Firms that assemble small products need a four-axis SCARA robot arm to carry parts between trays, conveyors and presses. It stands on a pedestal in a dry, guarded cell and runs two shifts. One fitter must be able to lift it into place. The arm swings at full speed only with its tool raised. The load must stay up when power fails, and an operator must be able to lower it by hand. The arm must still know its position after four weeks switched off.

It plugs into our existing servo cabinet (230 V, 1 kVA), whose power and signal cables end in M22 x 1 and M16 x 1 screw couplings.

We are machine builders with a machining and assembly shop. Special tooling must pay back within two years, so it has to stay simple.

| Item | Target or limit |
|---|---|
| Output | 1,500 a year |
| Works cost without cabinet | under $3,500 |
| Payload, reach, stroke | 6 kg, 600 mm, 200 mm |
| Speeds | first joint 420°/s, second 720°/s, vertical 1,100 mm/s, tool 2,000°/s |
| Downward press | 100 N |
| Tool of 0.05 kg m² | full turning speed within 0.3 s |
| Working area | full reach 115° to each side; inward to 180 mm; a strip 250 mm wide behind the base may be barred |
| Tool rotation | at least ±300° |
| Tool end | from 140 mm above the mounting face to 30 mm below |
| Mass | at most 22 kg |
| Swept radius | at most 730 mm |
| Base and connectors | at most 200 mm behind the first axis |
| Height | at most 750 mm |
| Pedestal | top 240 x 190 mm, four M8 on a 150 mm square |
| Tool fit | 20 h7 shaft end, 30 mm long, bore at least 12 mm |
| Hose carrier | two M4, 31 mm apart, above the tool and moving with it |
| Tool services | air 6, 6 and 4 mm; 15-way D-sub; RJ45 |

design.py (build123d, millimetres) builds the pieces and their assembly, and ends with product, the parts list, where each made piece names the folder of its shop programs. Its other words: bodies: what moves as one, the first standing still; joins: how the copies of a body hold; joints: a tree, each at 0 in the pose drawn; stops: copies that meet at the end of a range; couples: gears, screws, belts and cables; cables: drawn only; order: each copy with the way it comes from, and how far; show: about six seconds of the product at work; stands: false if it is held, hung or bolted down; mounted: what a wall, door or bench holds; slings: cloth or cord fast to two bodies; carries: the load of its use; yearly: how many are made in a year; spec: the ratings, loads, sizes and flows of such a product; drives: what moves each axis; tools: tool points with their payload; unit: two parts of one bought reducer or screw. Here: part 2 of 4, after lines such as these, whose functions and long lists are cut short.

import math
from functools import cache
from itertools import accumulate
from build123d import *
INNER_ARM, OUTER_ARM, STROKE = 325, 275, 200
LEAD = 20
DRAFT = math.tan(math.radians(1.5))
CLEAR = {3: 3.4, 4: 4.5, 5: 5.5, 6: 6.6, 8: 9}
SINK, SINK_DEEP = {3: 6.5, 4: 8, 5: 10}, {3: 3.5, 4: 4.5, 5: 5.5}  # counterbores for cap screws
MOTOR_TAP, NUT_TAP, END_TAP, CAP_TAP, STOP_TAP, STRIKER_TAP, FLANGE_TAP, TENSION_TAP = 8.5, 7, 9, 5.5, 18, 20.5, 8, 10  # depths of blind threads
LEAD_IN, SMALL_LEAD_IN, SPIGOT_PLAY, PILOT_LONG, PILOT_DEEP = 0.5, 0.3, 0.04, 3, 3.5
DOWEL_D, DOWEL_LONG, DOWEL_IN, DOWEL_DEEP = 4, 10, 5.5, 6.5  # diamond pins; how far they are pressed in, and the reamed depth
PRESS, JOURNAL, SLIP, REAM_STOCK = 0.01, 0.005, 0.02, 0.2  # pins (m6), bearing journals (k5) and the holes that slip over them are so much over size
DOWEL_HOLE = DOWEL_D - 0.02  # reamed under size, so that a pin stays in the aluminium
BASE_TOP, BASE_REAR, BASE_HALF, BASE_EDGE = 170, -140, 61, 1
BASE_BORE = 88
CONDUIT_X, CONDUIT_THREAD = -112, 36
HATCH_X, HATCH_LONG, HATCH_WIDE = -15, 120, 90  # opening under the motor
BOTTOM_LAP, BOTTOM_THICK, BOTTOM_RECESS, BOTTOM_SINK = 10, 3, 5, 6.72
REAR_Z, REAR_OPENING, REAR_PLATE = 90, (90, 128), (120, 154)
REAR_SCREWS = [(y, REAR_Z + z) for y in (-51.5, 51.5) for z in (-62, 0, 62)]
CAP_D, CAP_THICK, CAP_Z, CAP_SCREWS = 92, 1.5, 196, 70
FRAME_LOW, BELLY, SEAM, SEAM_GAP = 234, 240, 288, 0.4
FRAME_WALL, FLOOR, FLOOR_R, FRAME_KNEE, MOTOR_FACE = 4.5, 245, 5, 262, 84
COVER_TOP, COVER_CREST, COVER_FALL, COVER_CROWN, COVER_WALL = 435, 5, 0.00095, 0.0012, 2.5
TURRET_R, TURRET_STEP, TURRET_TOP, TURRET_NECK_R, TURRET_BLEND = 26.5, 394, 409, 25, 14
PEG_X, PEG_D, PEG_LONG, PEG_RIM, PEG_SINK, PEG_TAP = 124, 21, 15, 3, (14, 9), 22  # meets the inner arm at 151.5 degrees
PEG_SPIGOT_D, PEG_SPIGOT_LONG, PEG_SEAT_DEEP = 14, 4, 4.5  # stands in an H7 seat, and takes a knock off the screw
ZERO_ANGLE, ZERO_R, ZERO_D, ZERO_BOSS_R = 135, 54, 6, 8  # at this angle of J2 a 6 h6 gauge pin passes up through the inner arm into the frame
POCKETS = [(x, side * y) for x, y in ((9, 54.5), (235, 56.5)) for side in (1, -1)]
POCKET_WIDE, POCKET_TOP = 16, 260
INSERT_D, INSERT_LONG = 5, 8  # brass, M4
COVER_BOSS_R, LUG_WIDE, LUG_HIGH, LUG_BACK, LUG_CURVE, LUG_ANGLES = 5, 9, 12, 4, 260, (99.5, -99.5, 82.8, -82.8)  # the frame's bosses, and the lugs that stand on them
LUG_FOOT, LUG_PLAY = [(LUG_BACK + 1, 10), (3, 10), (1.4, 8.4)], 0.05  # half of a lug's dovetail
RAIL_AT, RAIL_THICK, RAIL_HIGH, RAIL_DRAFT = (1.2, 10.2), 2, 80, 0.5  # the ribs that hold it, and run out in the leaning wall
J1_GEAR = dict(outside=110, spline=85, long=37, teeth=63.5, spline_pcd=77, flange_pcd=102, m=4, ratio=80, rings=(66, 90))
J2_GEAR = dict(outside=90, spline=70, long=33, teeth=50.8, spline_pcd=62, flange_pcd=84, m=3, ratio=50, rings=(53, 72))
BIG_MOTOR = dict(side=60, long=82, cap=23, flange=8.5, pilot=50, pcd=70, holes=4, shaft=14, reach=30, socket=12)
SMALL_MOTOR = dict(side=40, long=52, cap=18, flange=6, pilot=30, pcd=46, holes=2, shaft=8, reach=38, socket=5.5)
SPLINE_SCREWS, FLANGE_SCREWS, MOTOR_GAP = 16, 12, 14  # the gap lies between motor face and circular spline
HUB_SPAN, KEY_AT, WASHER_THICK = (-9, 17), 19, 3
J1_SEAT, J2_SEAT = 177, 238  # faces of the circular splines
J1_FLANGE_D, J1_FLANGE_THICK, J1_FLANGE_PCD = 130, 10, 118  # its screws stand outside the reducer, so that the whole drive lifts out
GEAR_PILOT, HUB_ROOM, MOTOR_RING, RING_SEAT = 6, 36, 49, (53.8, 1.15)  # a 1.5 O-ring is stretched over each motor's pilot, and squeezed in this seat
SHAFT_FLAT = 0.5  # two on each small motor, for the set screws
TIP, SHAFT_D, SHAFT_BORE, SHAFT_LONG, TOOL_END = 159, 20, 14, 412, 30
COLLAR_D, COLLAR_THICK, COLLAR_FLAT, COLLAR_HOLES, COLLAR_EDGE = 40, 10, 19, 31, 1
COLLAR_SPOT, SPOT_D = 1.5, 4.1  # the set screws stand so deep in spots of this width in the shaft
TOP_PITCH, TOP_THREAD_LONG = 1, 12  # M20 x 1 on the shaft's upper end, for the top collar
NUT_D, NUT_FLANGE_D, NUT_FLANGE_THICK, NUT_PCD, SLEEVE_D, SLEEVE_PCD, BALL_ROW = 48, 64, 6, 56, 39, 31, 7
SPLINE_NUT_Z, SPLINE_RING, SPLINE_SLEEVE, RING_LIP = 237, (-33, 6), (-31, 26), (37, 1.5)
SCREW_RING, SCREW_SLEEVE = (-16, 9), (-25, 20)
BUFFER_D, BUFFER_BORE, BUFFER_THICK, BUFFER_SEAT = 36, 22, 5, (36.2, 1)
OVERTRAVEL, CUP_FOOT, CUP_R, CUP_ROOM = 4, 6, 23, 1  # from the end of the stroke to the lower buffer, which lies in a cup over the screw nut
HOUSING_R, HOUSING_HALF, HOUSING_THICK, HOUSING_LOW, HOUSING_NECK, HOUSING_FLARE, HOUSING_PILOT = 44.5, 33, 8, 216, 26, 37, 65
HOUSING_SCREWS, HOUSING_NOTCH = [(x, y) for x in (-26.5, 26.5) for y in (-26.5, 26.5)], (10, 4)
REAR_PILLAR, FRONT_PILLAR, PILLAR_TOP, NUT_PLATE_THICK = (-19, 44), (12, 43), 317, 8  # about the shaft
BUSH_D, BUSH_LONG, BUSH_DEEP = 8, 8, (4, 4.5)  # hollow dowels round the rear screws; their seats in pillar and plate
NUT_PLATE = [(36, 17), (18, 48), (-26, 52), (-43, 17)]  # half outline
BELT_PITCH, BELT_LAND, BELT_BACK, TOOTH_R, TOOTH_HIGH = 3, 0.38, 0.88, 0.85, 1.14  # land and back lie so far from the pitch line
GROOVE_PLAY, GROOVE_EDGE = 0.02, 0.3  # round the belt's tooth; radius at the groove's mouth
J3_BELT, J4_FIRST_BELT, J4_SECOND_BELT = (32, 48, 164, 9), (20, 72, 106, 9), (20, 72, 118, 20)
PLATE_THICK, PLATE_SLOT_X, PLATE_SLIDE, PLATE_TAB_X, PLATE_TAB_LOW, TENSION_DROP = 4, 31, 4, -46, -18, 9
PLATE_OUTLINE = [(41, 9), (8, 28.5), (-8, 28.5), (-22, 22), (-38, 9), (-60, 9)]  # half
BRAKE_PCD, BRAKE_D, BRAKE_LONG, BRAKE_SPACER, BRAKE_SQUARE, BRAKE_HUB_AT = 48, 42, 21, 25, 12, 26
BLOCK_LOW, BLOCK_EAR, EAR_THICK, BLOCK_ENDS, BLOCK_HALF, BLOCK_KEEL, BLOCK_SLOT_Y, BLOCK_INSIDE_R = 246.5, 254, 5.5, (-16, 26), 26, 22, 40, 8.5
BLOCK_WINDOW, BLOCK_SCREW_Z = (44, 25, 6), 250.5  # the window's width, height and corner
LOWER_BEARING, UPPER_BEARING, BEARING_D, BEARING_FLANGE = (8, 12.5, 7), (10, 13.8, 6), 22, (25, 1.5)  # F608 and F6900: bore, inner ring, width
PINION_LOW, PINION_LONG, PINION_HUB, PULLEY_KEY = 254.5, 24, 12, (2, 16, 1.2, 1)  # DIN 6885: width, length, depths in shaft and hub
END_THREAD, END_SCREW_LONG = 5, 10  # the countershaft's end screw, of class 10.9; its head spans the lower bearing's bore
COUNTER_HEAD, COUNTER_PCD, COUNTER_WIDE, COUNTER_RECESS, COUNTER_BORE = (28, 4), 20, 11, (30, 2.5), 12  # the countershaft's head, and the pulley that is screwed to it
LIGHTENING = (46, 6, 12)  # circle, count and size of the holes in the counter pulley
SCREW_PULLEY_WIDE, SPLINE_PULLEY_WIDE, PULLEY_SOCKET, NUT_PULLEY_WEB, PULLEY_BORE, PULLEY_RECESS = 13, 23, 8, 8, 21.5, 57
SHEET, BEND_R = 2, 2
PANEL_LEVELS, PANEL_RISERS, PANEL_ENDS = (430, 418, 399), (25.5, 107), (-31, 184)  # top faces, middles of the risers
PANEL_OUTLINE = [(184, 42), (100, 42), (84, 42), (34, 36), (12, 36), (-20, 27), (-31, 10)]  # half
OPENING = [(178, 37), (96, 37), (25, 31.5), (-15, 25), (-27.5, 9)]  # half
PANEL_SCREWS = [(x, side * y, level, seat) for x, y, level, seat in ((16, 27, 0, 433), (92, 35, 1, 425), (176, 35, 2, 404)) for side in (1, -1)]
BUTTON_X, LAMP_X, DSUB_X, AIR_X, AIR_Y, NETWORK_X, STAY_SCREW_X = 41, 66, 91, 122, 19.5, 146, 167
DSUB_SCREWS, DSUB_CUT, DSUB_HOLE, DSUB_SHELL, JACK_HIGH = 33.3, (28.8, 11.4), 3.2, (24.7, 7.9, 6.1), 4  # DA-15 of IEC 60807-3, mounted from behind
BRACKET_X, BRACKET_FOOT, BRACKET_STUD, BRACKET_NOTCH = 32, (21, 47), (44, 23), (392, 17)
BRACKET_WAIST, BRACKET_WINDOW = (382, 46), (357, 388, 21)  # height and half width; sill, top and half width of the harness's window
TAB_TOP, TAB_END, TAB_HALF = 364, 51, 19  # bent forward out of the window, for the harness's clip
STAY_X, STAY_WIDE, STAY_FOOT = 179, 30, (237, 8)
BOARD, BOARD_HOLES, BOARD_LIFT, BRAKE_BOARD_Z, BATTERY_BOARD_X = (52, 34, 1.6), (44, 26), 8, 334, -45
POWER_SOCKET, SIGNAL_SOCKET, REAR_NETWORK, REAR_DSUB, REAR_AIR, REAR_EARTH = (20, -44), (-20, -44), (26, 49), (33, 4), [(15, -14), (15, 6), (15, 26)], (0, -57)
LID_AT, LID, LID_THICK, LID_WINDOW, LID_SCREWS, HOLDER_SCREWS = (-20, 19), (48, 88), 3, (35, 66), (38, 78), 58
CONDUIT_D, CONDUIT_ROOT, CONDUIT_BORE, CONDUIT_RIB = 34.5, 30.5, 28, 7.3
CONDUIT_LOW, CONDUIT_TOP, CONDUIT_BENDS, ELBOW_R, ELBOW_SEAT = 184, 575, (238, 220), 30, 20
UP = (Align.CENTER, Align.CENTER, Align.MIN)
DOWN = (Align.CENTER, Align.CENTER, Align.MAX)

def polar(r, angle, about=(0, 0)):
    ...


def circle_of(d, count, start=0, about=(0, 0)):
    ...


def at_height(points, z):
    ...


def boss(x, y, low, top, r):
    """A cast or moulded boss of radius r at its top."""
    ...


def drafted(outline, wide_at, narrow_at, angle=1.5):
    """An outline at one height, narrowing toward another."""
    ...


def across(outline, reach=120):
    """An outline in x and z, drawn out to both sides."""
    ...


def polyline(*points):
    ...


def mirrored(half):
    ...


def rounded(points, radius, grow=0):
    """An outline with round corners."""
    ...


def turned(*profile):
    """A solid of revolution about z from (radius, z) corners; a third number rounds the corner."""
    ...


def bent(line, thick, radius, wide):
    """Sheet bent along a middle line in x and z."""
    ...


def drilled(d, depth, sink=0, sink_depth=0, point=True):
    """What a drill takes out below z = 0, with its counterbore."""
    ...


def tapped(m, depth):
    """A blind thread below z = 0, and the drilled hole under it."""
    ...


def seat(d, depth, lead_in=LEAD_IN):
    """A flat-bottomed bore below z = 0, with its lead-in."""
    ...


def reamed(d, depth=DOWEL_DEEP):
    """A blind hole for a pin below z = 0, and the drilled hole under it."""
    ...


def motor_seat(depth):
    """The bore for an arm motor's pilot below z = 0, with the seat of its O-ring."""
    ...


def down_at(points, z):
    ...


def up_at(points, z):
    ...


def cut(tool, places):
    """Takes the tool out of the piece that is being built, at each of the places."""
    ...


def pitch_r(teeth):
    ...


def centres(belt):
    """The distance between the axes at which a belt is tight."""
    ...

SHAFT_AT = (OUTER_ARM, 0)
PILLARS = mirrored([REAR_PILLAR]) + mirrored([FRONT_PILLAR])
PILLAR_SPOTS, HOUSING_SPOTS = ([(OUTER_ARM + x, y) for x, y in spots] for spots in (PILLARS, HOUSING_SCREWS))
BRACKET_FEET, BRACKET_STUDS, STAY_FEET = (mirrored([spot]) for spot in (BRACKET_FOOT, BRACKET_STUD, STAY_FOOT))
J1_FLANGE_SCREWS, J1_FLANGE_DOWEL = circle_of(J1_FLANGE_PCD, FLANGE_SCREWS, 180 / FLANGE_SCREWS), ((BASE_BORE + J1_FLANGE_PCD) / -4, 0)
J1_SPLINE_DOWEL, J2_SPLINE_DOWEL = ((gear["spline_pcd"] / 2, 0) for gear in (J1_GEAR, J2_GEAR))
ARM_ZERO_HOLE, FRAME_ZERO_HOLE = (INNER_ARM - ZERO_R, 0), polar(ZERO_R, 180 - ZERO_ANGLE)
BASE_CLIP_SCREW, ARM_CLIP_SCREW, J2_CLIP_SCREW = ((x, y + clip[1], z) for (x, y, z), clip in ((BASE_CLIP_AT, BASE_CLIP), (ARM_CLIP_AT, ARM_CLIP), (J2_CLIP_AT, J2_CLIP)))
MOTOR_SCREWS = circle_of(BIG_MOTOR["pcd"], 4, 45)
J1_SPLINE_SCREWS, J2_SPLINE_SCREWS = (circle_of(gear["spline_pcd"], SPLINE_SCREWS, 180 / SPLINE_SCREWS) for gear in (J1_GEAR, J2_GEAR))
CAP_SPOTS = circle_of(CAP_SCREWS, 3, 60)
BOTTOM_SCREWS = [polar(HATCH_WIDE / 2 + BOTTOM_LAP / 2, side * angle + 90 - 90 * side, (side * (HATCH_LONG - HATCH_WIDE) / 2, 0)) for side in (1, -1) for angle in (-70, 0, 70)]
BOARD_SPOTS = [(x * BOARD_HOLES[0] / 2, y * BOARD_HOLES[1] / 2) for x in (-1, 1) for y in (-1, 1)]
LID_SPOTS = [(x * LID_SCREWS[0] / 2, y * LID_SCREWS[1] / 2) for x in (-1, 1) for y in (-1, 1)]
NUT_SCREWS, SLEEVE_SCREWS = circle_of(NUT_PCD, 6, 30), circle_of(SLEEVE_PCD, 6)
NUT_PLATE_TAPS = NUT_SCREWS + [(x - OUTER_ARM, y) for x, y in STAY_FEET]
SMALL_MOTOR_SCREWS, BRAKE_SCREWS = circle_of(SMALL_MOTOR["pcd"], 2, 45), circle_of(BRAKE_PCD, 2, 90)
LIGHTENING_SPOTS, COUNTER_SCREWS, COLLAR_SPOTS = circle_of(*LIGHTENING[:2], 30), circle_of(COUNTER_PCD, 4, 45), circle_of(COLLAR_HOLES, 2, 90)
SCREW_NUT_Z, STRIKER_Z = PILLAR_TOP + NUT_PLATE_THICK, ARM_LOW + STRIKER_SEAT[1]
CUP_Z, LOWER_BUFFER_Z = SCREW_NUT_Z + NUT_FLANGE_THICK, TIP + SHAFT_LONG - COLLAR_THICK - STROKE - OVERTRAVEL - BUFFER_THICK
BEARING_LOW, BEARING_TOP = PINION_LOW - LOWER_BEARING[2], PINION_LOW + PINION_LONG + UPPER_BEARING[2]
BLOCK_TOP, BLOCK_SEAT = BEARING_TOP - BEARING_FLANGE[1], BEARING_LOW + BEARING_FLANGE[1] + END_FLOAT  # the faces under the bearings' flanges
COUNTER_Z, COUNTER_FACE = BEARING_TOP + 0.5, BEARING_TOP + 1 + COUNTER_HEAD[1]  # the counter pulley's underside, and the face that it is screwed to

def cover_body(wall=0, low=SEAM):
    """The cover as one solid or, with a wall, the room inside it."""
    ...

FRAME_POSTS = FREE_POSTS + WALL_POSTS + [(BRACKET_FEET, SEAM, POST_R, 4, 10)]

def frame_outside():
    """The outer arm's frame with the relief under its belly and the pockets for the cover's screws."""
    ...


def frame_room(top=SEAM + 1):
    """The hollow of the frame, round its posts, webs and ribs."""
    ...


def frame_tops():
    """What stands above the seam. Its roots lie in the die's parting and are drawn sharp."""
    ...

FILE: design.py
def make_outer_arm_frame():
    outside, room, tops = frame_outside(), frame_room(), frame_tops()
    motor = J2_SEAT + MOTOR_GAP
    with BuildPart() as frame:
        add(outside)
        add(room, mode=Mode.SUBTRACT)
        add(tops)
        split(bisect_by=Plane.XY.offset(FRAME_LOW))
        cut(seat(J2_GEAR["spline"], J2_SEAT - FRAME_LOW), up_at([(0, 0)], FRAME_LOW))
        cut(reamed(DOWEL_HOLE), up_at([J2_SPLINE_DOWEL], J2_SEAT))
        cut(seat(HOUSING_PILOT, FLOOR - FRAME_LOW + 1), up_at([SHAFT_AT], FRAME_LOW))
        cut(drilled(4, FLOOR - FRAME_LOW + 1, point=False), up_at(HOUSING_SPOTS, FRAME_LOW))
        cut(drilled(8, PEG_TAP, point=False), up_at([(PEG_X, 0)], FRAME_LOW))
        cut(seat(PEG_SPIGOT_D, PEG_SEAT_DEEP), up_at([(PEG_X, 0)], FRAME_LOW))
        cut(reamed(ZERO_D), up_at([FRAME_ZERO_HOLE], FRAME_LOW))
        cut(drilled(CLEAR[4], SEAM - POCKET_TOP + 2, SINK[4], point=False), up_at(POCKETS, POCKET_TOP))
        cut(Cylinder(MOTOR_FACE / 2, SEAM + 2 - motor, align=UP, mode=Mode.PRIVATE), down_at([(0, 0)], motor))
        cut(motor_seat(MOTOR_GAP + 1), down_at([(0, 0)], motor))  # the wave generator passes through it
        cut(drilled(CLEAR[3], MOTOR_GAP + 1, SINK[3], SINK_DEEP[3], point=False), down_at(J2_SPLINE_SCREWS, motor))
        cut(tapped(4, MOTOR_TAP), down_at(MOTOR_SCREWS, motor))
        cut(Cylinder(COVER_BOSS_R + 0.5, 3, align=UP, mode=Mode.PRIVATE), down_at(POCKETS, SEAM))
        for spots, top, r, size, depth in FRAME_POSTS:
            cut(Cylinder(math.ceil(r + 1), 3, align=UP, mode=Mode.PRIVATE), down_at(spots, top))
            cut(tapped(size, depth), down_at(spots, top))
        cut(drilled(BUSH_D, BUSH_DEEP[0], point=False), down_at(PILLAR_SPOTS[:2], PILLAR_TOP))
    return frame.part


# ---------------------------------------------------------------- Cover
def over_panel():
    """All that lies over the panel's three levels."""
    (z0, z1, z2), (x0, x1) = PANEL_LEVELS, (x + SHEET / 2 + BEND_R + 0.3 for x in PANEL_RISERS)
    return across(polyline((-60, z0), (x0, z0), (x0 + 0.6, z1), (x1, z1), (x1 + 0.9, z2), (220, z2), (220, 450), (-60, 450), (-60, z0)))


def funnel(grow):
    """The drafted opening over the panel, grown by a wall."""
    low, top = PANEL_LEVELS[2] - 2, COVER_TOP + 4
    return drafted(rounded(mirrored(OPENING), 12, grow + DRAFT * (top - low)), top, low)


def cover_plugs():
    """What the cavity's steel takes out of the cover: the panel's opening, and the seats and holes of its screws."""
    ears = [boss(x, y, PANEL_LEVELS[level] - 1, top, 5.2) for x, y, level, top in PANEL_SCREWS]
    seats = [boss(x, y, top + 10, top, 4.4) for x, y, _, top in PANEL_SCREWS]
    holes = [boss(x, y, top + 1, PANEL_LEVELS[level] - 0.5, CLEAR[4] / 2) for x, y, level, top in PANEL_SCREWS]
    return [(funnel(0) & over_panel()) - ears, *seats, *holes]


LUG_PLACES = [place * Rot(0, 0, angle) for place, angle in zip(down_at(POCKETS, SEAM), LUG_ANGLES)]


def lug_seat():
    """Two ribs inside the cover's rim. Their lowest part is a dovetail that centres a lug and holds it to the wall, and a step over it sets the lug's height."""
    grow = RAIL_HIGH * math.tan(math.radians(RAIL_DRAFT))
    with BuildPart(mode=Mode.PRIVATE) as rails:
        with BuildSketch(Plane.XY.offset(RAIL_HIGH)), Locations(*mirrored([(RAIL_AT[0] - grow, RAIL_AT[1])])):
            Rectangle(2 * LUG_BACK, RAIL_THICK + 2 * grow, align=(Align.MIN, Align.CENTER))
        extrude(amount=-RAIL_HIGH, taper=RAIL_DRAFT)
        with BuildSketch():
            Polygon(*mirrored(LUG_FOOT), align=None)
            offset(amount=LUG_PLAY, kind=Kind.INTERSECTION)
        extrude(amount=LUG_HIGH, taper=1.5, mode=Mode.SUBTRACT)
    return rails.part


def cover_room(low=SEAM - 2):
    """The hollow of the cover, round the opening's rim and the lugs' seats."""
    rim = (funnel(COVER_WALL) + [boss(x, y, top + 8, PANEL_LEVELS[level] - 1, 6.8) for x, y, level, top in PANEL_SCREWS]) & over_panel()
    seats = [place * rail for rail in lug_seat().solids() for place in LUG_PLACES]
    return cover_body(COVER_WALL, low) + boss(*SHAFT_AT, TURRET_TOP - 4, TURRET_TOP + 1, COLLAR_D / 2 + 1) - rim - seats


def make_cover():
    outside, room, plugs = cover_body(), cover_room(), cover_plugs()
    with BuildPart() as cover:
        add(outside)
        add(room, mode=Mode.SUBTRACT)
        for plug in plugs:
            add(plug, mode=Mode.SUBTRACT)
    return cover.part


def make_cover_lug():
    """Moulded round its insert, pushed up into its dovetail and solvent-welded; its back faces x. As part of the cover it would need a lifter as tall as the wall that leans over it"""
    with BuildPart() as lug:
        with BuildSketch():
            Polygon(*mirrored(LUG_FOOT), align=None)
            Circle(LUG_WIDE / 2)
            with Locations(Pos(LUG_BACK - LUG_CURVE, 0) * Rot(0, 0, 180)):
                Circle(LUG_CURVE, mode=Mode.INTERSECT)
        extrude(amount=LUG_HIGH, taper=1.5)
        add(turned((0, 0), (INSERT_D / 2, 0), (INSERT_D / 2, INSERT_LONG), (CLEAR[4] / 2, INSERT_LONG), (CLEAR[4] / 2 + 0.1, LUG_HIGH), (0, LUG_HIGH)), mode=Mode.SUBTRACT)
    return lug.part


# ---------------------------------------------------------------- Turned and milled pieces
def make_j1_flange():
    """Between base, motor and reducer; z = 0 lies on the base."""
    motor, spline, r, spigot = J1_SEAT - MOTOR_GAP - BASE_TOP, J1_SEAT - BASE_TOP, J1_FLANGE_D / 2, (BASE_BORE - SPIGOT_PLAY) / 2
    with BuildPart() as flange:
        add(turned((0, motor), (spigot - LEAD_IN, motor), (spigot, motor + LEAD_IN), (spigot, 0), (r - LEAD_IN, 0), (r, LEAD_IN), (r, J1_FLANGE_THICK - LEAD_IN), (r - LEAD_IN, J1_FLANGE_THICK), (0, J1_FLANGE_THICK)))
        cut(seat(J1_GEAR["spline"], J1_FLANGE_THICK - spline), down_at([(0, 0)], J1_FLANGE_THICK))
        cut(motor_seat(PILOT_DEEP), up_at([(0, 0)], motor))
        Hole(HUB_ROOM / 2)
        cut(drilled(CLEAR[4], J1_FLANGE_THICK + 1, SINK[4], SINK_DEEP[4], point=False), down_at(J1_FLANGE_SCREWS, J1_FLANGE_THICK))
        cut(reamed(DOWEL_HOLE), down_at([J1_SPLINE_DOWEL], spline))
        cut(reamed(DOWEL_D + SLIP), up_at([J1_FLANGE_DOWEL], 0))
        cut(drilled(CLEAR[4], MOTOR_GAP + 1, SINK[4], SINK_DEEP[4], point=False), up_at(J1_SPLINE_SCREWS, motor))
        cut(tapped(4, MOTOR_TAP), up_at(MOTOR_SCREWS, motor))
    return flange.part


def housing_flare():
    """The hollow curve from the neck of the spline nut's housing out to its plate."""
    return (HOUSING_NECK, HOUSING_LOW + 0.5), (HOUSING_NECK + 3.5, HOUSING_LOW + 7), (HOUSING_FLARE, FRAME_LOW - HOUSING_THICK)


def make_spline_nut_housing():
    plate, pilot = FRAME_LOW - HOUSING_THICK, (HOUSING_PILOT - SPIGOT_PLAY) / 2
    with BuildPart() as housing:
        with BuildSketch(Plane.XZ):
            with BuildLine():
                ThreePointArc(*housing_flare())
                Polyline(housing_flare()[2], (HOUSING_R - 1, plate), (HOUSING_R, plate + 1), (HOUSING_R, FRAME_LOW), (pilot, FRAME_LOW), (pilot, SPLINE_NUT_Z - LEAD_IN), (pilot - LEAD_IN, SPLINE_NUT_Z),
                         (NUT_D / 2 + LEAD_IN, SPLINE_NUT_Z), (NUT_D / 2, SPLINE_NUT_Z - LEAD_IN), (NUT_D / 2, HOUSING_LOW), (HOUSING_NECK - 0.5, HOUSING_LOW), housing_flare()[0])
            make_face()
        revolve(axis=Axis.Z)
        with Locations((HOUSING_HALF, 0, 0)):
            Box(4 * HOUSING_R, 2 * HOUSING_HALF, SEAM, align=(Align.MAX, Align.CENTER, Align.MIN), mode=Mode.INTERSECT)
        for x, y in HOUSING_SCREWS:  # the heads lie in open notches
            with BuildSketch(Plane.XY.offset(plate + HOUSING_NOTCH[1])):
                SlotCenterPoint((1.3 * x, 1.3 * y), (x, y), HOUSING_NOTCH[0])
            extrude(amount=-HOUSING_THICK, mode=Mode.SUBTRACT)
        cut(drilled(CLEAR[4], HOUSING_THICK, point=False), up_at(HOUSING_SCREWS, plate + HOUSING_NOTCH[1]))
        cut(tapped(4, NUT_TAP), down_at(NUT_SCREWS, SPLINE_NUT_Z))
    return housing.part


def make_screw_nut_plate():
    """Carries the screw nut on the frame's four pillars."""
    with BuildPart() as plate:
        extrude(rounded(mirrored(NUT_PLATE), 6), amount=NUT_PLATE_THICK)
        cut(seat(NUT_D, NUT_PLATE_THICK + 1), down_at([(0, 0)], NUT_PLATE_THICK))
        with Locations(*PILLARS):
            Hole(CLEAR[5] / 2)
        cut(drilled(BUSH_D + SLIP, BUSH_DEEP[1], point=False), up_at(PILLARS[:2], 0))
        with Locations(*NUT_PLATE_TAPS):
            Hole(4 / 2)
    return plate.part


# Heights in the buffer cup: the top of its socket, the ceiling over the nut's sleeve, and its rim
CUP_LEVELS = SCREW_RING[1] - NUT_FLANGE_THICK + 0.5, SCREW_SLEEVE[1] - NUT_FLANGE_THICK + CUP_ROOM, LOWER_BUFFER_Z + BUFFER_SEAT[1] - CUP_Z


def make_buffer_cup():
    """Stands on the screw nut's flange, and holds the lower buffer still, clear of the turning sleeve."""
    (socket, ceiling, top), rim = CUP_LEVELS, NUT_FLANGE_D / 2
    with BuildPart() as cup:
        add(turned((0, 0), (rim, 0), (rim, CUP_FOOT), (CUP_R, CUP_FOOT), (CUP_R, top - LEAD_IN), (CUP_R - LEAD_IN, top), (0, top)))
        cut(seat(NUT_D, socket), up_at([(0, 0)], 0))
        cut(drilled(SLEEVE_D + 2 * CUP_ROOM, ceiling, point=False), up_at([(0, 0)], 0))
        cut(drilled(*BUFFER_SEAT, point=False), down_at([(0, 0)], top))
        Hole(BUFFER_BORE / 2)
        with Locations(*NUT_SCREWS):
            Hole(CLEAR[4] / 2)
    return cup.part


def block_outline():
    """The countershaft block across its length, in y and z, without its window."""
    ear, tip, step = BLOCK_EAR + EAR_THICK, BLOCK_SLOT_Y + 7, BLOCK_EAR - BLOCK_LOW
    half = [(BLOCK_LOW, BLOCK_KEEL), (BLOCK_EAR, BLOCK_KEEL + step), (BLOCK_EAR, tip), (ear, tip), (ear, BLOCK_HALF), (BLOCK_TOP, BLOCK_HALF)]
    with BuildSketch(mode=Mode.PRIVATE) as outline:
        Polygon(*((y, z) for z, y in mirrored(half)), align=None)
        fillet([v for v in outline.vertices() if BLOCK_LOW + 1 < v.Y < BLOCK_TOP - 1 and abs(v.X) < tip - 1], BLOCK_INSIDE_R)
    return outline.sketch


def block_window():
    with BuildSketch(mode=Mode.PRIVATE) as window, Locations((0, PINION_LOW + PINION_LONG / 2)):
        RectangleRounded(*BLOCK_WINDOW)
    return window.sketch


def make_countershaft_block():
    """Holds a bearing on each side of the pinion, and slides on two posts; its tension screw pushes on the rib ahead."""
    rear, front = BLOCK_ENDS
    with BuildPart() as block:
        with BuildSketch(Plane.YZ.offset(rear)):
            add(block_outline())
            add(block_window(), mode=Mode.SUBTRACT)
        extrude(amount=front - rear)
        with BuildSketch(Plane.XY.offset(BLOCK_EAR)), GridLocations(0, 2 * BLOCK_SLOT_Y, 1, 2):
            SlotCenterToCenter(PLATE_SLIDE, CLEAR[5])
        extrude(amount=EAR_THICK, mode=Mode.SUBTRACT)
        cut(seat(BEARING_D, BLOCK_TOP - BLOCK_LOW + 1, SMALL_LEAD_IN), down_at([(0, 0)], BLOCK_TOP))
        cut(drilled(BEARING_FLANGE[0] + 1, BLOCK_SEAT - BLOCK_LOW, point=False), up_at([(0, 0)], BLOCK_LOW))
        cut(seat(BEARING_D, 1, SMALL_LEAD_IN), up_at([(0, 0)], BLOCK_SEAT))
        cut(tapped(4, TENSION_TAP), [Pos(front, 0, BLOCK_SCREW_Z) * Rot(0, 90, 0)])
    return block.part


@cache
def toothed(teeth):
    """The outline of a 3 mm GT3 pulley, or of the toothed bar that it is sawn from, with a groove on x."""
    r = pitch_r(teeth) - BELT_LAND
    with BuildSketch(mode=Mode.PRIVATE) as wheel:
        Circle(r)
        with PolarLocations(r - TOOTH_HIGH + TOOTH_R, teeth):
            Circle(TOOTH_R + GROOVE_PLAY, mode=Mode.SUBTRACT)
        fillet(wheel.vertices(), GROOVE_EDGE)
    return wheel.sketch


def nut_pulley(teeth, wide):
    """A pulley that fits over a nut's sleeve and is screwed to it; z = 0 is the face that lies on the sleeve."""
    with BuildPart() as pulley:
        extrude(Pos(0, 0, -PULLEY_SOCKET) * toothed(teeth), amount=wide)
        cut(seat(SLEEVE_D, PULLEY_SOCKET, SMALL_LEAD_IN), up_at([(0, 0)], -PULLEY_SOCKET))
        Hole(PULLEY_BORE / 2)
        with Locations(*SLEEVE_SCREWS):
            Hole(CLEAR[4] / 2)
    return pulley.part


def make_screw_pulley():
    return nut_pulley(J3_BELT[1], SCREW_PULLEY_WIDE)


def make_spline_pulley():
    with BuildPart() as pulley:
        add(nut_pulley(J4_SECOND_BELT[1], SPLINE_PULLEY_WIDE))
        with Locations((0, 0, NUT_PULLEY_WEB)):
            Cylinder(PULLEY_RECESS / 2, SPLINE_PULLEY_WIDE, align=UP, mode=Mode.SUBTRACT)
    return pulley.part

def make_counter_pulley():
    with BuildPart() as pulley:
        extrude(toothed(J4_FIRST_BELT[1]), amount=COUNTER_WIDE)
        cut(seat(COUNTER_HEAD[0], COUNTER_FACE - COUNTER_Z, SMALL_LEAD_IN), up_at([(0, 0)], 0))
        cut(drilled(*COUNTER_RECESS, point=False), down_at([(0, 0)], COUNTER_WIDE))
        Hole(COUNTER_BORE / 2)
        for d, spots in ((CLEAR[4], COUNTER_SCREWS), (LIGHTENING[2], LIGHTENING_SPOTS)):
            with Locations(*spots):
                Hole(d / 2)
    return pulley.part


# Along the countershaft, from the pinion's lower face: its end, the step between the journals, the shoulder, and both faces of its head
COUNTER_LEVELS = [z - PINION_LOW for z in (BEARING_LOW + 0.5, PINION_LOW + PINION_LONG + 0.3, BEARING_TOP, COUNTER_FACE - COUNTER_HEAD[1], COUNTER_FACE)]
COUNTER_KEY_Z, COUNTER_SHOULDER = PINION_LONG / 2 + 1, UPPER_BEARING[0] + 3


def make_countershaft():
    """The screw in its end clamps both inner rings and the pinion against its shoulder, so that the pinion never moves in the play of its key."""
    (end, step, shoulder, neck, top), collar, head = COUNTER_LEVELS, COUNTER_SHOULDER / 2, (COUNTER_HEAD[0] - SPIGOT_PLAY) / 2
    lower, upper = ((bearing[0] + JOURNAL) / 2 for bearing in (LOWER_BEARING, UPPER_BEARING))
    with BuildPart() as shaft:
        add(turned((0, end), (lower - LEAD_IN, end), (lower, end + LEAD_IN), (lower, step), (upper - LEAD_IN, step), (upper, step + LEAD_IN), (upper, shoulder), (collar, shoulder), (collar, neck),
                   (head, neck), (head, top - LEAD_IN), (head - LEAD_IN, top), (0, top)))
        with BuildSketch(Plane.YZ.offset(LOWER_BEARING[0] / 2 - PULLEY_KEY[2])), Locations((0, COUNTER_KEY_Z)):
            SlotOverall(PULLEY_KEY[1], PULLEY_KEY[0], rotation=90)
        extrude(amount=2, mode=Mode.SUBTRACT)
        cut(tapped(END_THREAD, END_TAP), up_at([(0, 0)], end))
        cut(drilled(4, COUNTER_HEAD[1] + 0.5, point=False), down_at(COUNTER_SCREWS, top))
    return shaft.part


def collar(lead_in):
    r = COLLAR_D / 2
    with BuildPart() as stop:
        add(turned((0, 0), (r - COLLAR_EDGE, 0), (r, COLLAR_EDGE), (r, COLLAR_THICK - COLLAR_EDGE), (r - COLLAR_EDGE, COLLAR_THICK), (0, COLLAR_THICK)))
        cut(seat(SHAFT_D, COLLAR_THICK + 1, lead_in), down_at([(0, 0)], COLLAR_THICK))
        Box(2 * COLLAR_FLAT, 2 * COLLAR_D, 4 * COLLAR_THICK, mode=Mode.INTERSECT)
        with Locations(*COLLAR_SPOTS):
            Hole(4 / 2)
        with Locations((0, 0, COLLAR_THICK / 2)):
            Cylinder(4 / 2, 2 * COLLAR_D, rotation=(0, 90, 0), mode=Mode.SUBTRACT)
    return stop.part


def make_collar():
    """Slides over the tool end, and carries no load but the push that zeroes J3."""
    return collar(LEAD_IN)


def make_top_collar():
    """Screwed onto the shaft with its lead-in down. The thread takes a falling load, 13 kN at 40 MPa of shear; the set screws only lock it."""
    return collar(SMALL_LEAD_IN)


def make_stop_peg():
    """z = 0 is its free end."""
    r, spigot, top = PEG_D / 2, (PEG_SPIGOT_D - SLIP) / 2, PEG_LONG + PEG_SPIGOT_LONG
    with BuildPart() as peg:
        add(turned((0, 0), (r - LEAD_IN, 0), (r, LEAD_IN), (r, PEG_LONG - PEG_RIM), (r + 1, PEG_LONG - PEG_RIM), (r + 1, PEG_LONG), (spigot, PEG_LONG), (spigot, top - LEAD_IN), (spigot - LEAD_IN, top), (0, top)))
        cut(drilled(CLEAR[8], top + 1, *PEG_SINK), up_at([(0, 0)], 0))
    return peg.part


# ---------------------------------------------------------------- Sheet pieces
def washer(outside, hole, thick):
    with BuildPart() as disc:
        Cylinder(outside / 2, thick, align=UP)
        Hole(hole / 2)
    return disc.part


def make_generator_washer():
    return washer(22, CLEAR[5], WASHER_THICK)


def make_pulley_washer():
    return washer(PINION_HUB, CLEAR[END_THREAD], SHEET)


def make_stroke_buffer():
    """90 Shore A; a collar meets one a little beyond each end of the stroke."""
    return washer(BUFFER_D, BUFFER_BORE, BUFFER_THICK)


def make_elbow_cap():
    with BuildPart() as cap:
        Cylinder(CAP_D / 2, CAP_THICK, align=UP)
        with Locations(*CAP_SPOTS):
            Hole(CLEAR[3] / 2)
    return cap.part


BATTERY_BOARD_SPOTS = [(BATTERY_BOARD_X - HATCH_X + y, x) for x, y in BOARD_SPOTS]
CLINCH_HOLE = {3: 4.2, 4: 5.4, 5: 6.4}


def make_bottom_plate():
    with BuildPart() as plate:
        with BuildSketch():
            SlotOverall(HATCH_LONG + 2 * BOTTOM_LAP, HATCH_WIDE + 2 * BOTTOM_LAP)
        extrude(amount=BOTTOM_THICK)
        with Locations(*BATTERY_BOARD_SPOTS):
            Hole(CLINCH_HOLE[3] / 2)
        with Locations(*up_at(BOTTOM_SCREWS, 0)):
            CounterSinkHole(CLEAR[3] / 2, BOTTOM_SINK / 2, counter_sink_angle=90)
    return plate.part


def dsub_cutout(at):
    """For a DA-15 socket that stands along y; the plug's shell enters it. The screws' holes open into it, since a web of 0.65 would burn away."""
    with BuildSketch(mode=Mode.PRIVATE) as cutout, Locations(at):
        RectangleRounded(DSUB_CUT[1], DSUB_CUT[0], 2.5)
        SlotCenterToCenter(DSUB_SCREWS, DSUB_HOLE, rotation=90)
    return cutout.sketch


AIR_THREADS, NETWORK_THREAD, LAMP_THREAD, SOCKET_THREADS, HOLE_PLAY = (14, 12, 14), 20, 16, (25, 20), 0.3
REAR_SPOTS = [(-y, z - REAR_Z) for y, z in REAR_SCREWS]
LID_NUTS = [(LID_AT[0] + x, LID_AT[1] + y) for x, y in LID_SPOTS]


def make_rear_plate():
    with BuildPart() as plate:
        with BuildSketch():
            RectangleRounded(*REAR_PLATE, 4)
            with Locations(LID_AT):
                RectangleRounded(*LID_WINDOW, 3, mode=Mode.SUBTRACT)
            add(dsub_cutout(REAR_DSUB), mode=Mode.SUBTRACT)
            for at, thread in zip((POWER_SOCKET, SIGNAL_SOCKET, REAR_NETWORK, *REAR_AIR), (*SOCKET_THREADS, NETWORK_THREAD, *AIR_THREADS)):
                with Locations(at):
                    Circle((thread + HOLE_PLAY) / 2, mode=Mode.SUBTRACT)
        extrude(amount=SHEET)
        with Locations(*REAR_SPOTS):
            Hole(CLEAR[4] / 2)
        with Locations(*LID_NUTS):
            Hole(CLINCH_HOLE[3] / 2)
        with Locations(REAR_EARTH):
            Hole(4 / 2)
    return plate.part


def make_battery_lid():
    with BuildPart() as lid:
        with BuildSketch():
            RectangleRounded(*LID, 4)
        extrude(amount=LID_THICK)
        with Locations(*LID_SPOTS):
            Hole(CLEAR[3] / 2)
        with GridLocations(0, HOLDER_SCREWS, 1, 2):
            Hole(3 / 2)
    return lid.part


MOTOR_PLATE_LINE = [(PLATE_OUTLINE[0][0], PLATE_THICK / 2), (PLATE_TAB_X - 1.5 * PLATE_THICK, PLATE_THICK / 2), (PLATE_TAB_X - 1.5 * PLATE_THICK, PLATE_TAB_LOW)]


def make_motor_plate():
    """Slides on two posts; the head of the screw in its tab pushes on the rear post."""
    with BuildPart() as plate:
        add(bent(MOTOR_PLATE_LINE, PLATE_THICK, PLATE_THICK, 80))
        extrude(rounded(mirrored(PLATE_OUTLINE), 2), amount=40, both=True, mode=Mode.INTERSECT)
        with BuildSketch(), GridLocations(2 * PLATE_SLOT_X, 0, 2, 1):
            SlotCenterToCenter(PLATE_SLIDE, CLEAR[5])
        extrude(amount=PLATE_THICK, mode=Mode.SUBTRACT)
        Hole(SMALL_MOTOR["pilot"] / 2 + 0.1)
        for size, spots in ((4, SMALL_MOTOR_SCREWS), (3, BRAKE_SCREWS)):
            with Locations(*spots):
                Hole(size / 2)
        with Locations((PLATE_TAB_X, 0, -TENSION_DROP)):
            Cylinder(4 / 2, 20, rotation=(0, 90, 0), mode=Mode.SUBTRACT)
    return plate.part


PANEL_LINE = [(x, z - SHEET / 2) for x, z in zip((PANEL_ENDS[0], *(x for x in PANEL_RISERS for _ in range(2)), PANEL_ENDS[1]), (z for z in PANEL_LEVELS for _ in range(2)))]
AIR_SPOTS = [(AIR_X, side * AIR_Y) for side in (1, 0, -1)]


def make_user_panel():
    with BuildPart() as panel:
        add(bent(PANEL_LINE, SHEET, BEND_R, 100))
        extrude(rounded(mirrored(PANEL_OUTLINE), 5), amount=COVER_TOP, mode=Mode.INTERSECT)
        extrude(dsub_cutout((DSUB_X, 0)), amount=COVER_TOP, mode=Mode.SUBTRACT)
        with Locations((0, 0, PANEL_LEVELS[1])):
            for at, thread in zip(((0, 0), (BUTTON_X, 0), (LAMP_X, 0), (NETWORK_X, 0), *AIR_SPOTS), (CONDUIT_THREAD, LAMP_THREAD, LAMP_THREAD, NETWORK_THREAD, *AIR_THREADS)):
                with Locations(at):
                    Hole((thread + HOLE_PLAY) / 2, 30)
            for size, spots in ((CLINCH_HOLE[4], [screw[:2] for screw in PANEL_SCREWS]), (4, BRACKET_STUDS), (CLEAR[4], [(STAY_SCREW_X, 0)])):
                with Locations(*spots):
                    Hole(size / 2, 30)
    return panel.part


BRACKET_TOP = PANEL_LEVELS[1] - SHEET
BRACKET_LINE = [(BRACKET_FOOT[0] - 6, SEAM + SHEET / 2), (BRACKET_X, SEAM + SHEET / 2), (BRACKET_X, BRACKET_TOP - SHEET / 2), (BRACKET_STUD[0] + 8, BRACKET_TOP - SHEET / 2)]
TAB_LINE = [(BRACKET_X, BRACKET_WINDOW[0] - SHEET), (BRACKET_X, TAB_TOP - SHEET / 2), (TAB_END, TAB_TOP - SHEET / 2)]
BRAKE_BOARD_SPOTS = [(x, BRAKE_BOARD_Z + y) for x, y in BOARD_SPOTS]
BRACKET_EARTH = (0, 310)


def make_harness_bracket():
    """Carries the panel, the conduit's load and the harness's clips down to the frame."""
    foot, top, (throat, notch), (sill, lintel, half) = BRACKET_FOOT[1] + 6, BRACKET_STUD[1] + 8, BRACKET_NOTCH, BRACKET_WINDOW
    with BuildPart() as bracket:
        add(bent(BRACKET_LINE, SHEET, BEND_R, 2 * foot))
        with BuildSketch(Plane.YZ):
            Polygon(*((y, z) for z, y in mirrored([(SEAM - 1, foot), (SEAM + 30, foot), BRACKET_WAIST, (BRACKET_TOP - 10, top), (BRACKET_TOP + 1, top)])), align=None)
            # The harness is laid in from above, through the brake button's notch
            Polygon(*((y, z) for z, y in mirrored([(sill, half), (lintel, half), (throat, notch), (BRACKET_TOP + 2, notch)])), align=None, mode=Mode.SUBTRACT)
            with Locations((0, SEAM)):
                RectangleRounded(BIG_MOTOR["side"] + 10, 24, 4, mode=Mode.SUBTRACT)
            with Locations(*BRAKE_BOARD_SPOTS):
                Circle(CLINCH_HOLE[3] / 2, mode=Mode.SUBTRACT)
            with Locations(BRACKET_EARTH):
                Circle(4 / 2, mode=Mode.SUBTRACT)
            with Locations(J2_CLIP_SCREW[1:]):
                Circle(CLINCH_HOLE[5] / 2, mode=Mode.SUBTRACT)
        extrude(amount=80, mode=Mode.INTERSECT)
        add(bent(TAB_LINE, SHEET, BEND_R, 2 * TAB_HALF))
        cut(drilled(CLINCH_HOLE[5], SHEET + 1, point=False), [Pos(ARM_CLIP_SCREW)])
        cut(drilled(CLEAR[4], SHEET + 1, point=False), down_at(BRACKET_FEET, SEAM + SHEET) + down_at(BRACKET_STUDS, BRACKET_TOP))
    return bracket.part


STAY_TOP = PANEL_LEVELS[2] - SHEET
STAY_LINE = [(STAY_SCREW_X - 6, STAY_TOP - SHEET / 2), (STAY_X, STAY_TOP - SHEET / 2), (STAY_X, SCREW_NUT_Z + SHEET / 2), (STAY_FOOT[0] + 4.5, SCREW_NUT_Z + SHEET / 2)]


def make_panel_stay():
    """Holds up the panel's front end."""
    with BuildPart() as stay:
        add(bent(STAY_LINE, SHEET, BEND_R, STAY_WIDE))
        cut(drilled(CLEAR[4], SHEET + 1, point=False), down_at(STAY_FEET, SCREW_NUT_Z + SHEET))
        cut(drilled(CLINCH_HOLE[4], SHEET + 1, point=False), down_at([(STAY_SCREW_X, 0)], STAY_TOP))
    return stay.part


def make_board():
    """The battery board and the brake board, without the parts that are placed on them."""
    with BuildPart() as board:
        Box(*BOARD, align=UP)
        with Locations(*BOARD_SPOTS):
            Hole(3.2 / 2)
    return board.part


def make_battery_board():
    return make_board()


def make_brake_board():
    return make_board()


# ---------------------------------------------------------------- Bought units, none of whose insides are shown
# Wave generators are drawn round and in one with their Oldham hubs, and reducers, nuts and bearings without teeth or balls
def gear_radii(gear):
    """Where the teeth, the rollers and the rim of a strain wave unit lie."""
    return gear["teeth"] / 2, gear["spline"] / 2 + 1.5, gear["outside"] / 2 - 0.01, 0.38 * gear["long"]


def seal_groove(bore, z, way):
    return turned((bore / 2 - 0.1, z), (bore / 2 + 1.9, z), (bore / 2 + 1.9, z + way * 1.15), (bore / 2 - 0.1, z + way * 1.15))


def make_circular_spline(gear):
    """With the inner ring of the crossed roller bearing; z = 0 is its face."""
    teeth, race, _, thick = gear_radii(gear)
    r, end = gear["spline"] / 2 - 0.01, gear["long"] - 4
    middle = (thick + end) / 2
    with BuildPart() as spline:
        add(turned((teeth + 0.2, 0), (r - LEAD_IN, 0), (r, LEAD_IN), (r, thick), (race, thick), (race, middle - 3), (race + 3, middle), (race, middle + 3), (race, end), (teeth + 1.5, end), (teeth + 1.5, thick), (teeth + 0.2, thick)))
        add(seal_groove(gear["rings"][0], 0, 1), mode=Mode.SUBTRACT)
        cut(drilled(gear["m"], 12, point=False), up_at(circle_of(gear["spline_pcd"], SPLINE_SCREWS, 180 / SPLINE_SCREWS), 0))
        cut(drilled(DOWEL_D + SLIP, DOWEL_DEEP), up_at([(gear["spline_pcd"] / 2, 0)], 0))
    return spline.part


def make_flexspline(gear):
    """The thin hat, with the outer ring of the crossed roller bearing."""
    teeth, race, r, thick = gear_radii(gear)
    long, race = gear["long"], race + 0.1
    middle = (thick + long - 4) / 2
    with BuildPart() as hat:
        add(turned((teeth - 0.7, 1), (teeth, 1), (teeth, long - 3.9), (race, long - 3.9), (race, middle + 3), (race + 3, middle), (race, middle - 3), (race, thick + 0.5), (r, thick + 0.5), (r, long - LEAD_IN),
                   (r - LEAD_IN, long), (race - 3, long), (race - 3, long - 3.2), (teeth - 0.7, long - 3.2)))
        add(seal_groove(gear["rings"][1], long, -1), mode=Mode.SUBTRACT)
        cut(drilled(gear["m"], 14, point=False), down_at(circle_of(gear["flange_pcd"], FLANGE_SCREWS, 180 / FLANGE_SCREWS), long))
        cut(drilled(DOWEL_D + SLIP, DOWEL_DEEP), down_at([(gear["flange_pcd"] / 2, 0)], long))
    return hat.part


def make_wave_generator(gear):
    r, bore, (low, top) = gear["teeth"] / 2 - 0.8, BIG_MOTOR["shaft"] / 2, HUB_SPAN
    with BuildPart() as generator:
        add(turned((bore + LEAD_IN, low), (13, low), (13, 4), (r - 7, 4), (r - 7, 2), (r, 2), (r, 11), (r - 7, 11), (r - 7, 9), (13, 9), (13, top), (bore, top), (bore, low + LEAD_IN)))
        Box(bore + 2.3, 5, 60, align=(Align.MIN, Align.CENTER, Align.CENTER), mode=Mode.SUBTRACT)
    return generator.part


def motor_sockets(motor):
    """The middles of a motor's power socket and encoder socket."""
    x = -(motor["side"] + motor["socket"]) / 2
    return (x, 0, 12 - motor["long"]), (x, 0, -motor["long"] - motor["cap"] / 2)


def make_motor_housing(motor):
    """Flange, stator and power socket; z = 0 is the flange's face, and the shaft points up."""
    side, long, shaft = motor["side"], motor["long"], motor["shaft"]
    with BuildPart() as housing:
        with BuildSketch():
            RectangleRounded(side, side, 3)
        extrude(amount=-long)
        with BuildSketch(Plane.XY.offset(-motor["flange"])), PolarLocations(motor["pcd"] / 2 + 5, 4, 45):
            RectangleRounded(19, 19, 4.5)
        extrude(amount=-long, mode=Mode.SUBTRACT)
        add(turned((0, 0), (motor["pilot"] / 2 - 0.01, 0), (motor["pilot"] / 2 - 0.01, PILOT_LONG - SMALL_LEAD_IN), (motor["pilot"] / 2 - SMALL_LEAD_IN, PILOT_LONG), (0, PILOT_LONG)))
        with Locations(motor_sockets(motor)[0]):
            Box(motor["socket"], 16, 14)
        with Locations((0, 0, -12)):
            Cylinder(0.26 * side + 0.4, long - 24, align=DOWN, mode=Mode.SUBTRACT)
        Cylinder(shaft / 2 + 1.55, 3 * long, mode=Mode.SUBTRACT)
        with PolarLocations(motor["pcd"] / 2, motor["holes"], -45):
            Cylinder(CLEAR[4] / 2, 2 * motor["flange"] + 1, mode=Mode.SUBTRACT)
    return housing.part


def make_motor_rotor(motor):
    """Shaft, magnets and the encoder's code disc."""
    r, drum, back, reach = motor["shaft"] / 2 - 0.005, 0.26 * motor["side"], -motor["long"], motor["reach"]
    step = MOTOR_GAP + HUB_SPAN[0] if motor is BIG_MOTOR else 3
    with BuildPart() as rotor:
        add(turned((0, back - 7), (drum, back - 7), (drum, back - 6), (r + 1.5, back - 6), (r + 1.5, back + 12.1), (drum, back + 12.1), (drum, -12.1), (r + 1.5, -12.1), (r + 1.5, step), (r, step), (r, reach - LEAD_IN), (r - LEAD_IN, reach), (0, reach)))
        if motor is BIG_MOTOR:
            with BuildSketch(Plane.YZ.offset(r - 3)), Locations((0, KEY_AT)):
                SlotOverall(20, 5, rotation=90)
            extrude(amount=4, mode=Mode.SUBTRACT)
            cut(drilled(5, 12, point=False), down_at([(0, 0)], reach))
        else:
            with Locations((0, 0, step + 1)), PolarLocations(motor["shaft"] / 2 - SHAFT_FLAT, 2, 0, 180):
                Box(2, motor["shaft"], reach, align=(Align.MIN, Align.CENTER, Align.MIN), mode=Mode.SUBTRACT)
    return rotor.part


def make_encoder(motor):
    r, back = 0.46 * motor["side"], -motor["long"]
    with BuildPart() as encoder:
        add(turned((r - 2, back), (r, back), (r, back - motor["cap"] + 2), (r - 2, back - motor["cap"]), (0, back - motor["cap"]), (0, back - 8), (r - 2, back - 8)))
        with Locations(Vector(motor_sockets(motor)[1]) + (2, 0, 0)):
            Box(motor["socket"] + 4, 16, 11)
    return encoder.part


def make_key(wide, long):
    """DIN 6885 A, standing along z on its underside at x = 0."""
    with BuildPart() as key:
        with BuildSketch(Plane.YZ):
            SlotOverall(long, wide, rotation=90)
        extrude(amount=wide)
    return key.part


def set_screws(r, z, turns=(0, 90)):
    """The places of radial screws that end at r."""
    return [Rot(0, 0, turn) * Pos(r, 0, z) * Rot(0, 90, 0) for turn in turns]


def make_motor_pulley(teeth):
    """Flanged, for a 9 mm belt; z = 0 is the middle of its teeth, and its hub points down."""
    r = pitch_r(teeth)
    with BuildPart() as pulley:
        extrude(toothed(teeth), amount=5.15, both=True)
        with Locations((0, 0, 5.75), (0, 0, -5.75)):
            Cylinder(r + 2, 1.2)
        with Locations((0, 0, -6.35)):
            Cylinder(8, 7.5, align=DOWN)
        Hole(SMALL_MOTOR["shaft"] / 2)
        cut(drilled(3, 8, point=False), set_screws(8, -10))
    return pulley.part


def make_pinion():
    """Flanged and keyed, for the 20 mm belt; z = 0 is the lower face of its hub."""
    teeth, wide, bore = J4_SECOND_BELT[0], J4_SECOND_BELT[3] + 1, (LOWER_BEARING[0] + SLIP) / 2
    with BuildPart() as pinion:
        extrude(Pos(0, 0, PINION_LONG / 2) * toothed(teeth), amount=wide / 2, both=True)
        with Locations(*((0, 0, (PINION_LONG + side * (wide + 1)) / 2) for side in (1, -1))):
            Cylinder(pitch_r(teeth) + 2, 1)
        Cylinder(PINION_HUB / 2, PINION_LONG, align=UP)
        Hole(bore)
        Box(LOWER_BEARING[0] / 2 + PULLEY_KEY[3], PULLEY_KEY[0], 3 * PINION_LONG, align=(Align.MIN, Align.CENTER, Align.CENTER), mode=Mode.SUBTRACT)
    return pinion.part


def ball_row(bearing, play):
    """The balls of a bearing, drawn as a ridge on its inner ring."""
    r, middle = bearing[1] / 2 + play, bearing[2] / 2
    return (r, middle - 1.5), (r + 1.5, middle), (r, middle + 1.5)


def make_outer_ring(bearing):
    """Of a flanged ball bearing, with its shields; its flange lies on z = 0."""
    (_, inner, wide), (flange, thick), r = bearing, BEARING_FLANGE, BEARING_D / 2
    return turned((inner / 2 + 0.05, 0), (flange / 2, 0), (flange / 2, thick), (r, thick), (r, wide - SMALL_LEAD_IN), (r - SMALL_LEAD_IN, wide), (inner / 2 + 0.05, wide), *ball_row(bearing, 0.05)[::-1])


def make_inner_ring(bearing):
    bore, outside, wide = bearing
    return turned((bore / 2, 0), (outside / 2, 0), *ball_row(bearing, 0), (outside / 2, wide), (bore / 2, wide))


def make_belt(belt):
    """Round the small pulley at the origin and the large one on x; its width is centred on z = 0. The fillets at its teeth's roots aren't drawn."""
    r1, r2, span = pitch_r(belt[0]), pitch_r(belt[1]), centres(belt)
    a = math.asin((r2 - r1) / span)
    run, wrap = span * math.cos(a), r2 * (math.pi / 2 + a)

    def spot(s, out):
        side, s = math.copysign(1, s), abs(s)
        turn = s / r2 if s < wrap else math.pi / 2 + a + max(s - wrap - run, 0) / r1
        share = min(max((s - wrap) / run, 0), 1)
        r = r2 + (r1 - r2) * share + out
        return span * (1 - share) + r * math.cos(turn), side * r * math.sin(turn)

    with BuildPart() as loop:
        with BuildSketch():
            for out, mode in ((BELT_BACK, Mode.ADD), (-BELT_LAND, Mode.SUBTRACT)):
                with BuildLine():
                    ends = [spot(s, out) for s in (wrap, wrap + run, -wrap - run, -wrap)]
                    Line(*ends[:2])
                    ThreePointArc(ends[1], (-r1 - out, 0), ends[2])
                    Line(*ends[2:])
                    ThreePointArc(ends[3], spot(0, out), ends[0])
                make_face(mode=mode)
            with Locations(*(spot(k * BELT_PITCH, TOOTH_R - TOOTH_HIGH - BELT_LAND) for k in range(-belt[2] // 2, belt[2] // 2))):
                Circle(TOOTH_R)
        extrude(amount=belt[3] / 2, both=True)
    return loop.part


def make_brake_coil():
    """Flange, armature and coil, which hang down from z = 0."""
    with BuildPart() as coil:
        Cylinder(BRAKE_D / 2, BRAKE_LONG, align=DOWN)
        with BuildSketch():
            SlotCenterToCenter(BRAKE_PCD, 8, rotation=90)
        extrude(amount=-BRAKE_LONG)
        with Locations((0, 0, -3.95)):
            Cylinder(BRAKE_D / 2 - 2, 3.1, align=DOWN, mode=Mode.SUBTRACT)
        Hole(11)
        with Locations(*BRAKE_SCREWS):
            Hole(3.2 / 2)
    return coil.part


def make_brake_disc():
    with BuildPart() as disc:
        with BuildSketch(Plane.XY.offset(-4)):
            Circle(BRAKE_D / 2 - 2.5)
            Rectangle(BRAKE_SQUARE + 0.1, BRAKE_SQUARE + 0.1, mode=Mode.SUBTRACT)
        extrude(amount=-3)
    return disc.part


def make_brake_hub():
    with BuildPart() as hub:
        with BuildSketch():
            RectangleRounded(BRAKE_SQUARE, BRAKE_SQUARE, 1.5)
        extrude(amount=SMALL_MOTOR["reach"] - BRAKE_HUB_AT)
        Cylinder(8, 6, align=UP)
        Hole(SMALL_MOTOR["shaft"] / 2)
        cut(drilled(3, 8, point=False), set_screws(8, 3))
    return hub.part


SPLINE_TRACKS, COLLAR_LEVELS = circle_of(SHAFT_D + 1.6, 4, 45), (TOOL_END, SHAFT_LONG - COLLAR_THICK)


def make_shaft():
    """Hollow, with one ball track wound round it and four along it; the tool end is 20 h7, and the upper end M20 x 1."""
    r = SHAFT_D / 2 - 0.005
    turn = Edge.make_helix(LEAD, LEAD, SHAFT_D / 2 + 0.6)
    groove = Solid.sweep(Face(Wire.make_circle(1.6, Plane(turn @ 0, z_dir=turn % 0))), turn, is_frenet=True)
    with BuildPart() as shaft:
        add(turned((SHAFT_BORE / 2, 0), (r - LEAD_IN, 0), (r, LEAD_IN), (r, SHAFT_LONG - LEAD_IN), (r - LEAD_IN, SHAFT_LONG), (SHAFT_BORE / 2, SHAFT_LONG)))
        with Locations(*SPLINE_TRACKS):
            Cylinder(1.6, 3 * SHAFT_LONG, mode=Mode.SUBTRACT)
        for z in range(TOOL_END + COLLAR_THICK + 1, SHAFT_LONG - COLLAR_THICK - LEAD + 1, LEAD):
            cut(groove, [Pos(0, 0, z) * Rot(0, 0, 20)])
        with Locations((SHAFT_D / 2, 0, TOOL_END / 2)):
            Box(2, SHAFT_D, 10, mode=Mode.SUBTRACT)
        cut(turned((0, 0.5), (2, 0.5), (0, -1.5)), [Pos(0, SHAFT_D / 2, TOOL_END / 2) * Rot(-90, 0, 0)])
        lower, upper = (set_screws(SHAFT_D / 2, z + COLLAR_THICK / 2, (0, 180)) for z in COLLAR_LEVELS)
        cut(drilled(SPOT_D, COLLAR_SPOT, point=False), lower)
        with BuildSketch(*upper):  # a pitch longer, to meet the set screws wherever the thread starts
            SlotCenterToCenter(TOP_PITCH, SPOT_D)
        extrude(amount=-COLLAR_SPOT, mode=Mode.SUBTRACT)
    return shaft.part


def make_nut_ring(span, lip=None):
    """The outer ring of a rotary nut, with or without a lip inside its lower end; z = 0 is the underside of its flange."""
    r, bore, (low, top) = NUT_D / 2 - 0.01, SLEEVE_D / 2 + 0.1, span
    with BuildPart() as outer:
        add(turned((bore, low), (r - LEAD_IN, low), (r, low + LEAD_IN), (r, top), (bore, top)))
        add(turned((r - 1, 0), (NUT_FLANGE_D / 2, 0), (NUT_FLANGE_D / 2, NUT_FLANGE_THICK), (r - 1, NUT_FLANGE_THICK)))
        if lip:
            add(turned((lip[0] / 2, low), (r - 1, low), (r - 1, low + lip[1]), (lip[0] / 2, low + lip[1])))
        for z in (low + BALL_ROW, top - BALL_ROW):
            add(turned((bore - 1, z - 3), (bore + 2, z), (bore - 1, z + 3)), mode=Mode.SUBTRACT)
        with Locations(*NUT_SCREWS):
            Hole(CLEAR[4] / 2)
    return outer.part


def make_nut_sleeve(span, rows, face, tracks=()):
    """The turning part of a rotary nut, with threads for its pulley in one face; the spline nut's has a seat for the buffer in the other."""
    place, r = down_at if face == span[1] else up_at, SLEEVE_D / 2 - 0.01
    with BuildPart() as sleeve:
        add(turned((SHAFT_D / 2 + 0.03, span[0]), (r, span[0]), (r, span[1]), (SHAFT_D / 2 + 0.03, span[1])))
        for z in (rows[0] + BALL_ROW, rows[1] - BALL_ROW):
            add(turned((SLEEVE_D / 2 - 1, z - 2.9), (SLEEVE_D / 2 + 1.95, z), (SLEEVE_D / 2 - 1, z + 2.9)))
        if tracks:
            with Locations(*at_height(tracks, span[0] + 5)):
                Cylinder(1.57, span[1] - span[0] - 10, align=UP)
            cut(drilled(*BUFFER_SEAT, point=False), up_at([(0, 0)], span[0]))
        cut(drilled(4, 11, point=False), place(SLEEVE_SCREWS, face))
    return sleeve.part


# ---------------------------------------------------------------- Conduit and fittings
CONDUIT_SPRING = CONDUIT_TOP - CONDUIT_BENDS[0]
CONDUIT_CREST = CONDUIT_X + CONDUIT_BENDS[0]
CONDUIT_LEAVE = polar(CONDUIT_BENDS[1], 45, (CONDUIT_CREST, CONDUIT_TOP - CONDUIT_BENDS[1]))
KNEE_Z = CONDUIT_LEAVE[1] - (INNER_ARM - CONDUIT_LEAVE[0])
CONDUIT_MARKS = [*accumulate((CONDUIT_SPRING - CONDUIT_LOW, CONDUIT_BENDS[0] * math.pi / 2, CONDUIT_BENDS[1] * math.pi / 4, math.dist(CONDUIT_LEAVE, (INNER_ARM, KNEE_Z)) - ELBOW_SEAT))]
SOCKET_HIGH = 17


def conduit_at(s):
    """The plane across the conduit, so far from its lower end."""
    rise, crest, leave, _ = CONDUIT_MARKS
    if s < crest:
        angle = 180 - math.degrees(max(s - rise, 0) / CONDUIT_BENDS[0])
        x, z = polar(CONDUIT_BENDS[0], angle, (CONDUIT_CREST, CONDUIT_SPRING))
    else:
        angle = 90 - math.degrees((min(s, leave) - crest) / CONDUIT_BENDS[1])
        x, z = polar(CONDUIT_BENDS[1], angle, (CONDUIT_CREST, CONDUIT_TOP - CONDUIT_BENDS[1]))
    dx, dz = polar(1, angle - 90)
    on = min(s - rise, 0) + max(s - leave, 0)
    return Plane((x + dx * on, 0, z + dz * on), x_dir=(0, 1, 0), z_dir=(dx, 0, dz))


def make_conduit():
    """Its thin wall is corrugated inside as well; the bore is drawn smooth."""
    long = CONDUIT_MARKS[-1]
    ribs = round(long / CONDUIT_RIB)
    wave = [(0, CONDUIT_D), (0.28, CONDUIT_D), (0.38, CONDUIT_ROOT), (0.62, CONDUIT_ROOT), (0.72, CONDUIT_D)]
    marks = [((k + share) * long / ribs, d) for k in range(ribs) for share, d in wave[1:]]
    hoop = lambda s, d: Wire.make_circle(d / 2, conduit_at(s))
    outer = [hoop(0, CONDUIT_D), *(hoop(*mark) for mark in marks), hoop(long, CONDUIT_D)]
    inner = [hoop(long * k / 50, CONDUIT_BORE + 0.6) for k in range(51)]
    ends = [Face(outer[k], [inner[k]]) for k in (0, -1)]
    return Solid(Shell([*ends, *Shell.make_loft(outer, ruled=True).faces(), *Shell.make_loft(inner, ruled=True).faces()])).fix()


def conduit_grip():
    """The ribbed locking collar of a fitting, whose conduit stops on z = 0."""
    mouth = CONDUIT_D / 2 + 0.1
    with BuildPart() as grip:
        add(turned((CONDUIT_BORE / 2, -7), (21, -7), (21, -5), (25, -4), (25, -1), (23.5, 0), (25, 1), (25, 4), (23, 5), (23, 21), (20.5, 24), (mouth + 1, 24), (mouth, 23), (mouth, 0), (CONDUIT_BORE / 2, 0)))
        with Locations((0, 0, 7)), PolarLocations(23, 20):
            Box(2.4, 3.4, 13.5, align=UP)
        with PolarLocations(25, 2, 90):  # the slots of its locking ring
            Box(10, 36, 2.4, mode=Mode.SUBTRACT)
    return grip.part


def make_conduit_fitting():
    with BuildPart() as fitting:
        with BuildSketch():
            RegularPolygon(27, 6, rotation=30)
        extrude(amount=5.5)
        Cylinder(CONDUIT_THREAD / 2, 10, align=DOWN)
        add(turned((0, -30), (CONDUIT_BORE / 2, -30), (CONDUIT_BORE / 2, 1), (19.1, 1), (19.1, 4), (17.1, 4), (17.1, 6), (0, 6)), mode=Mode.SUBTRACT)
    return fitting.part
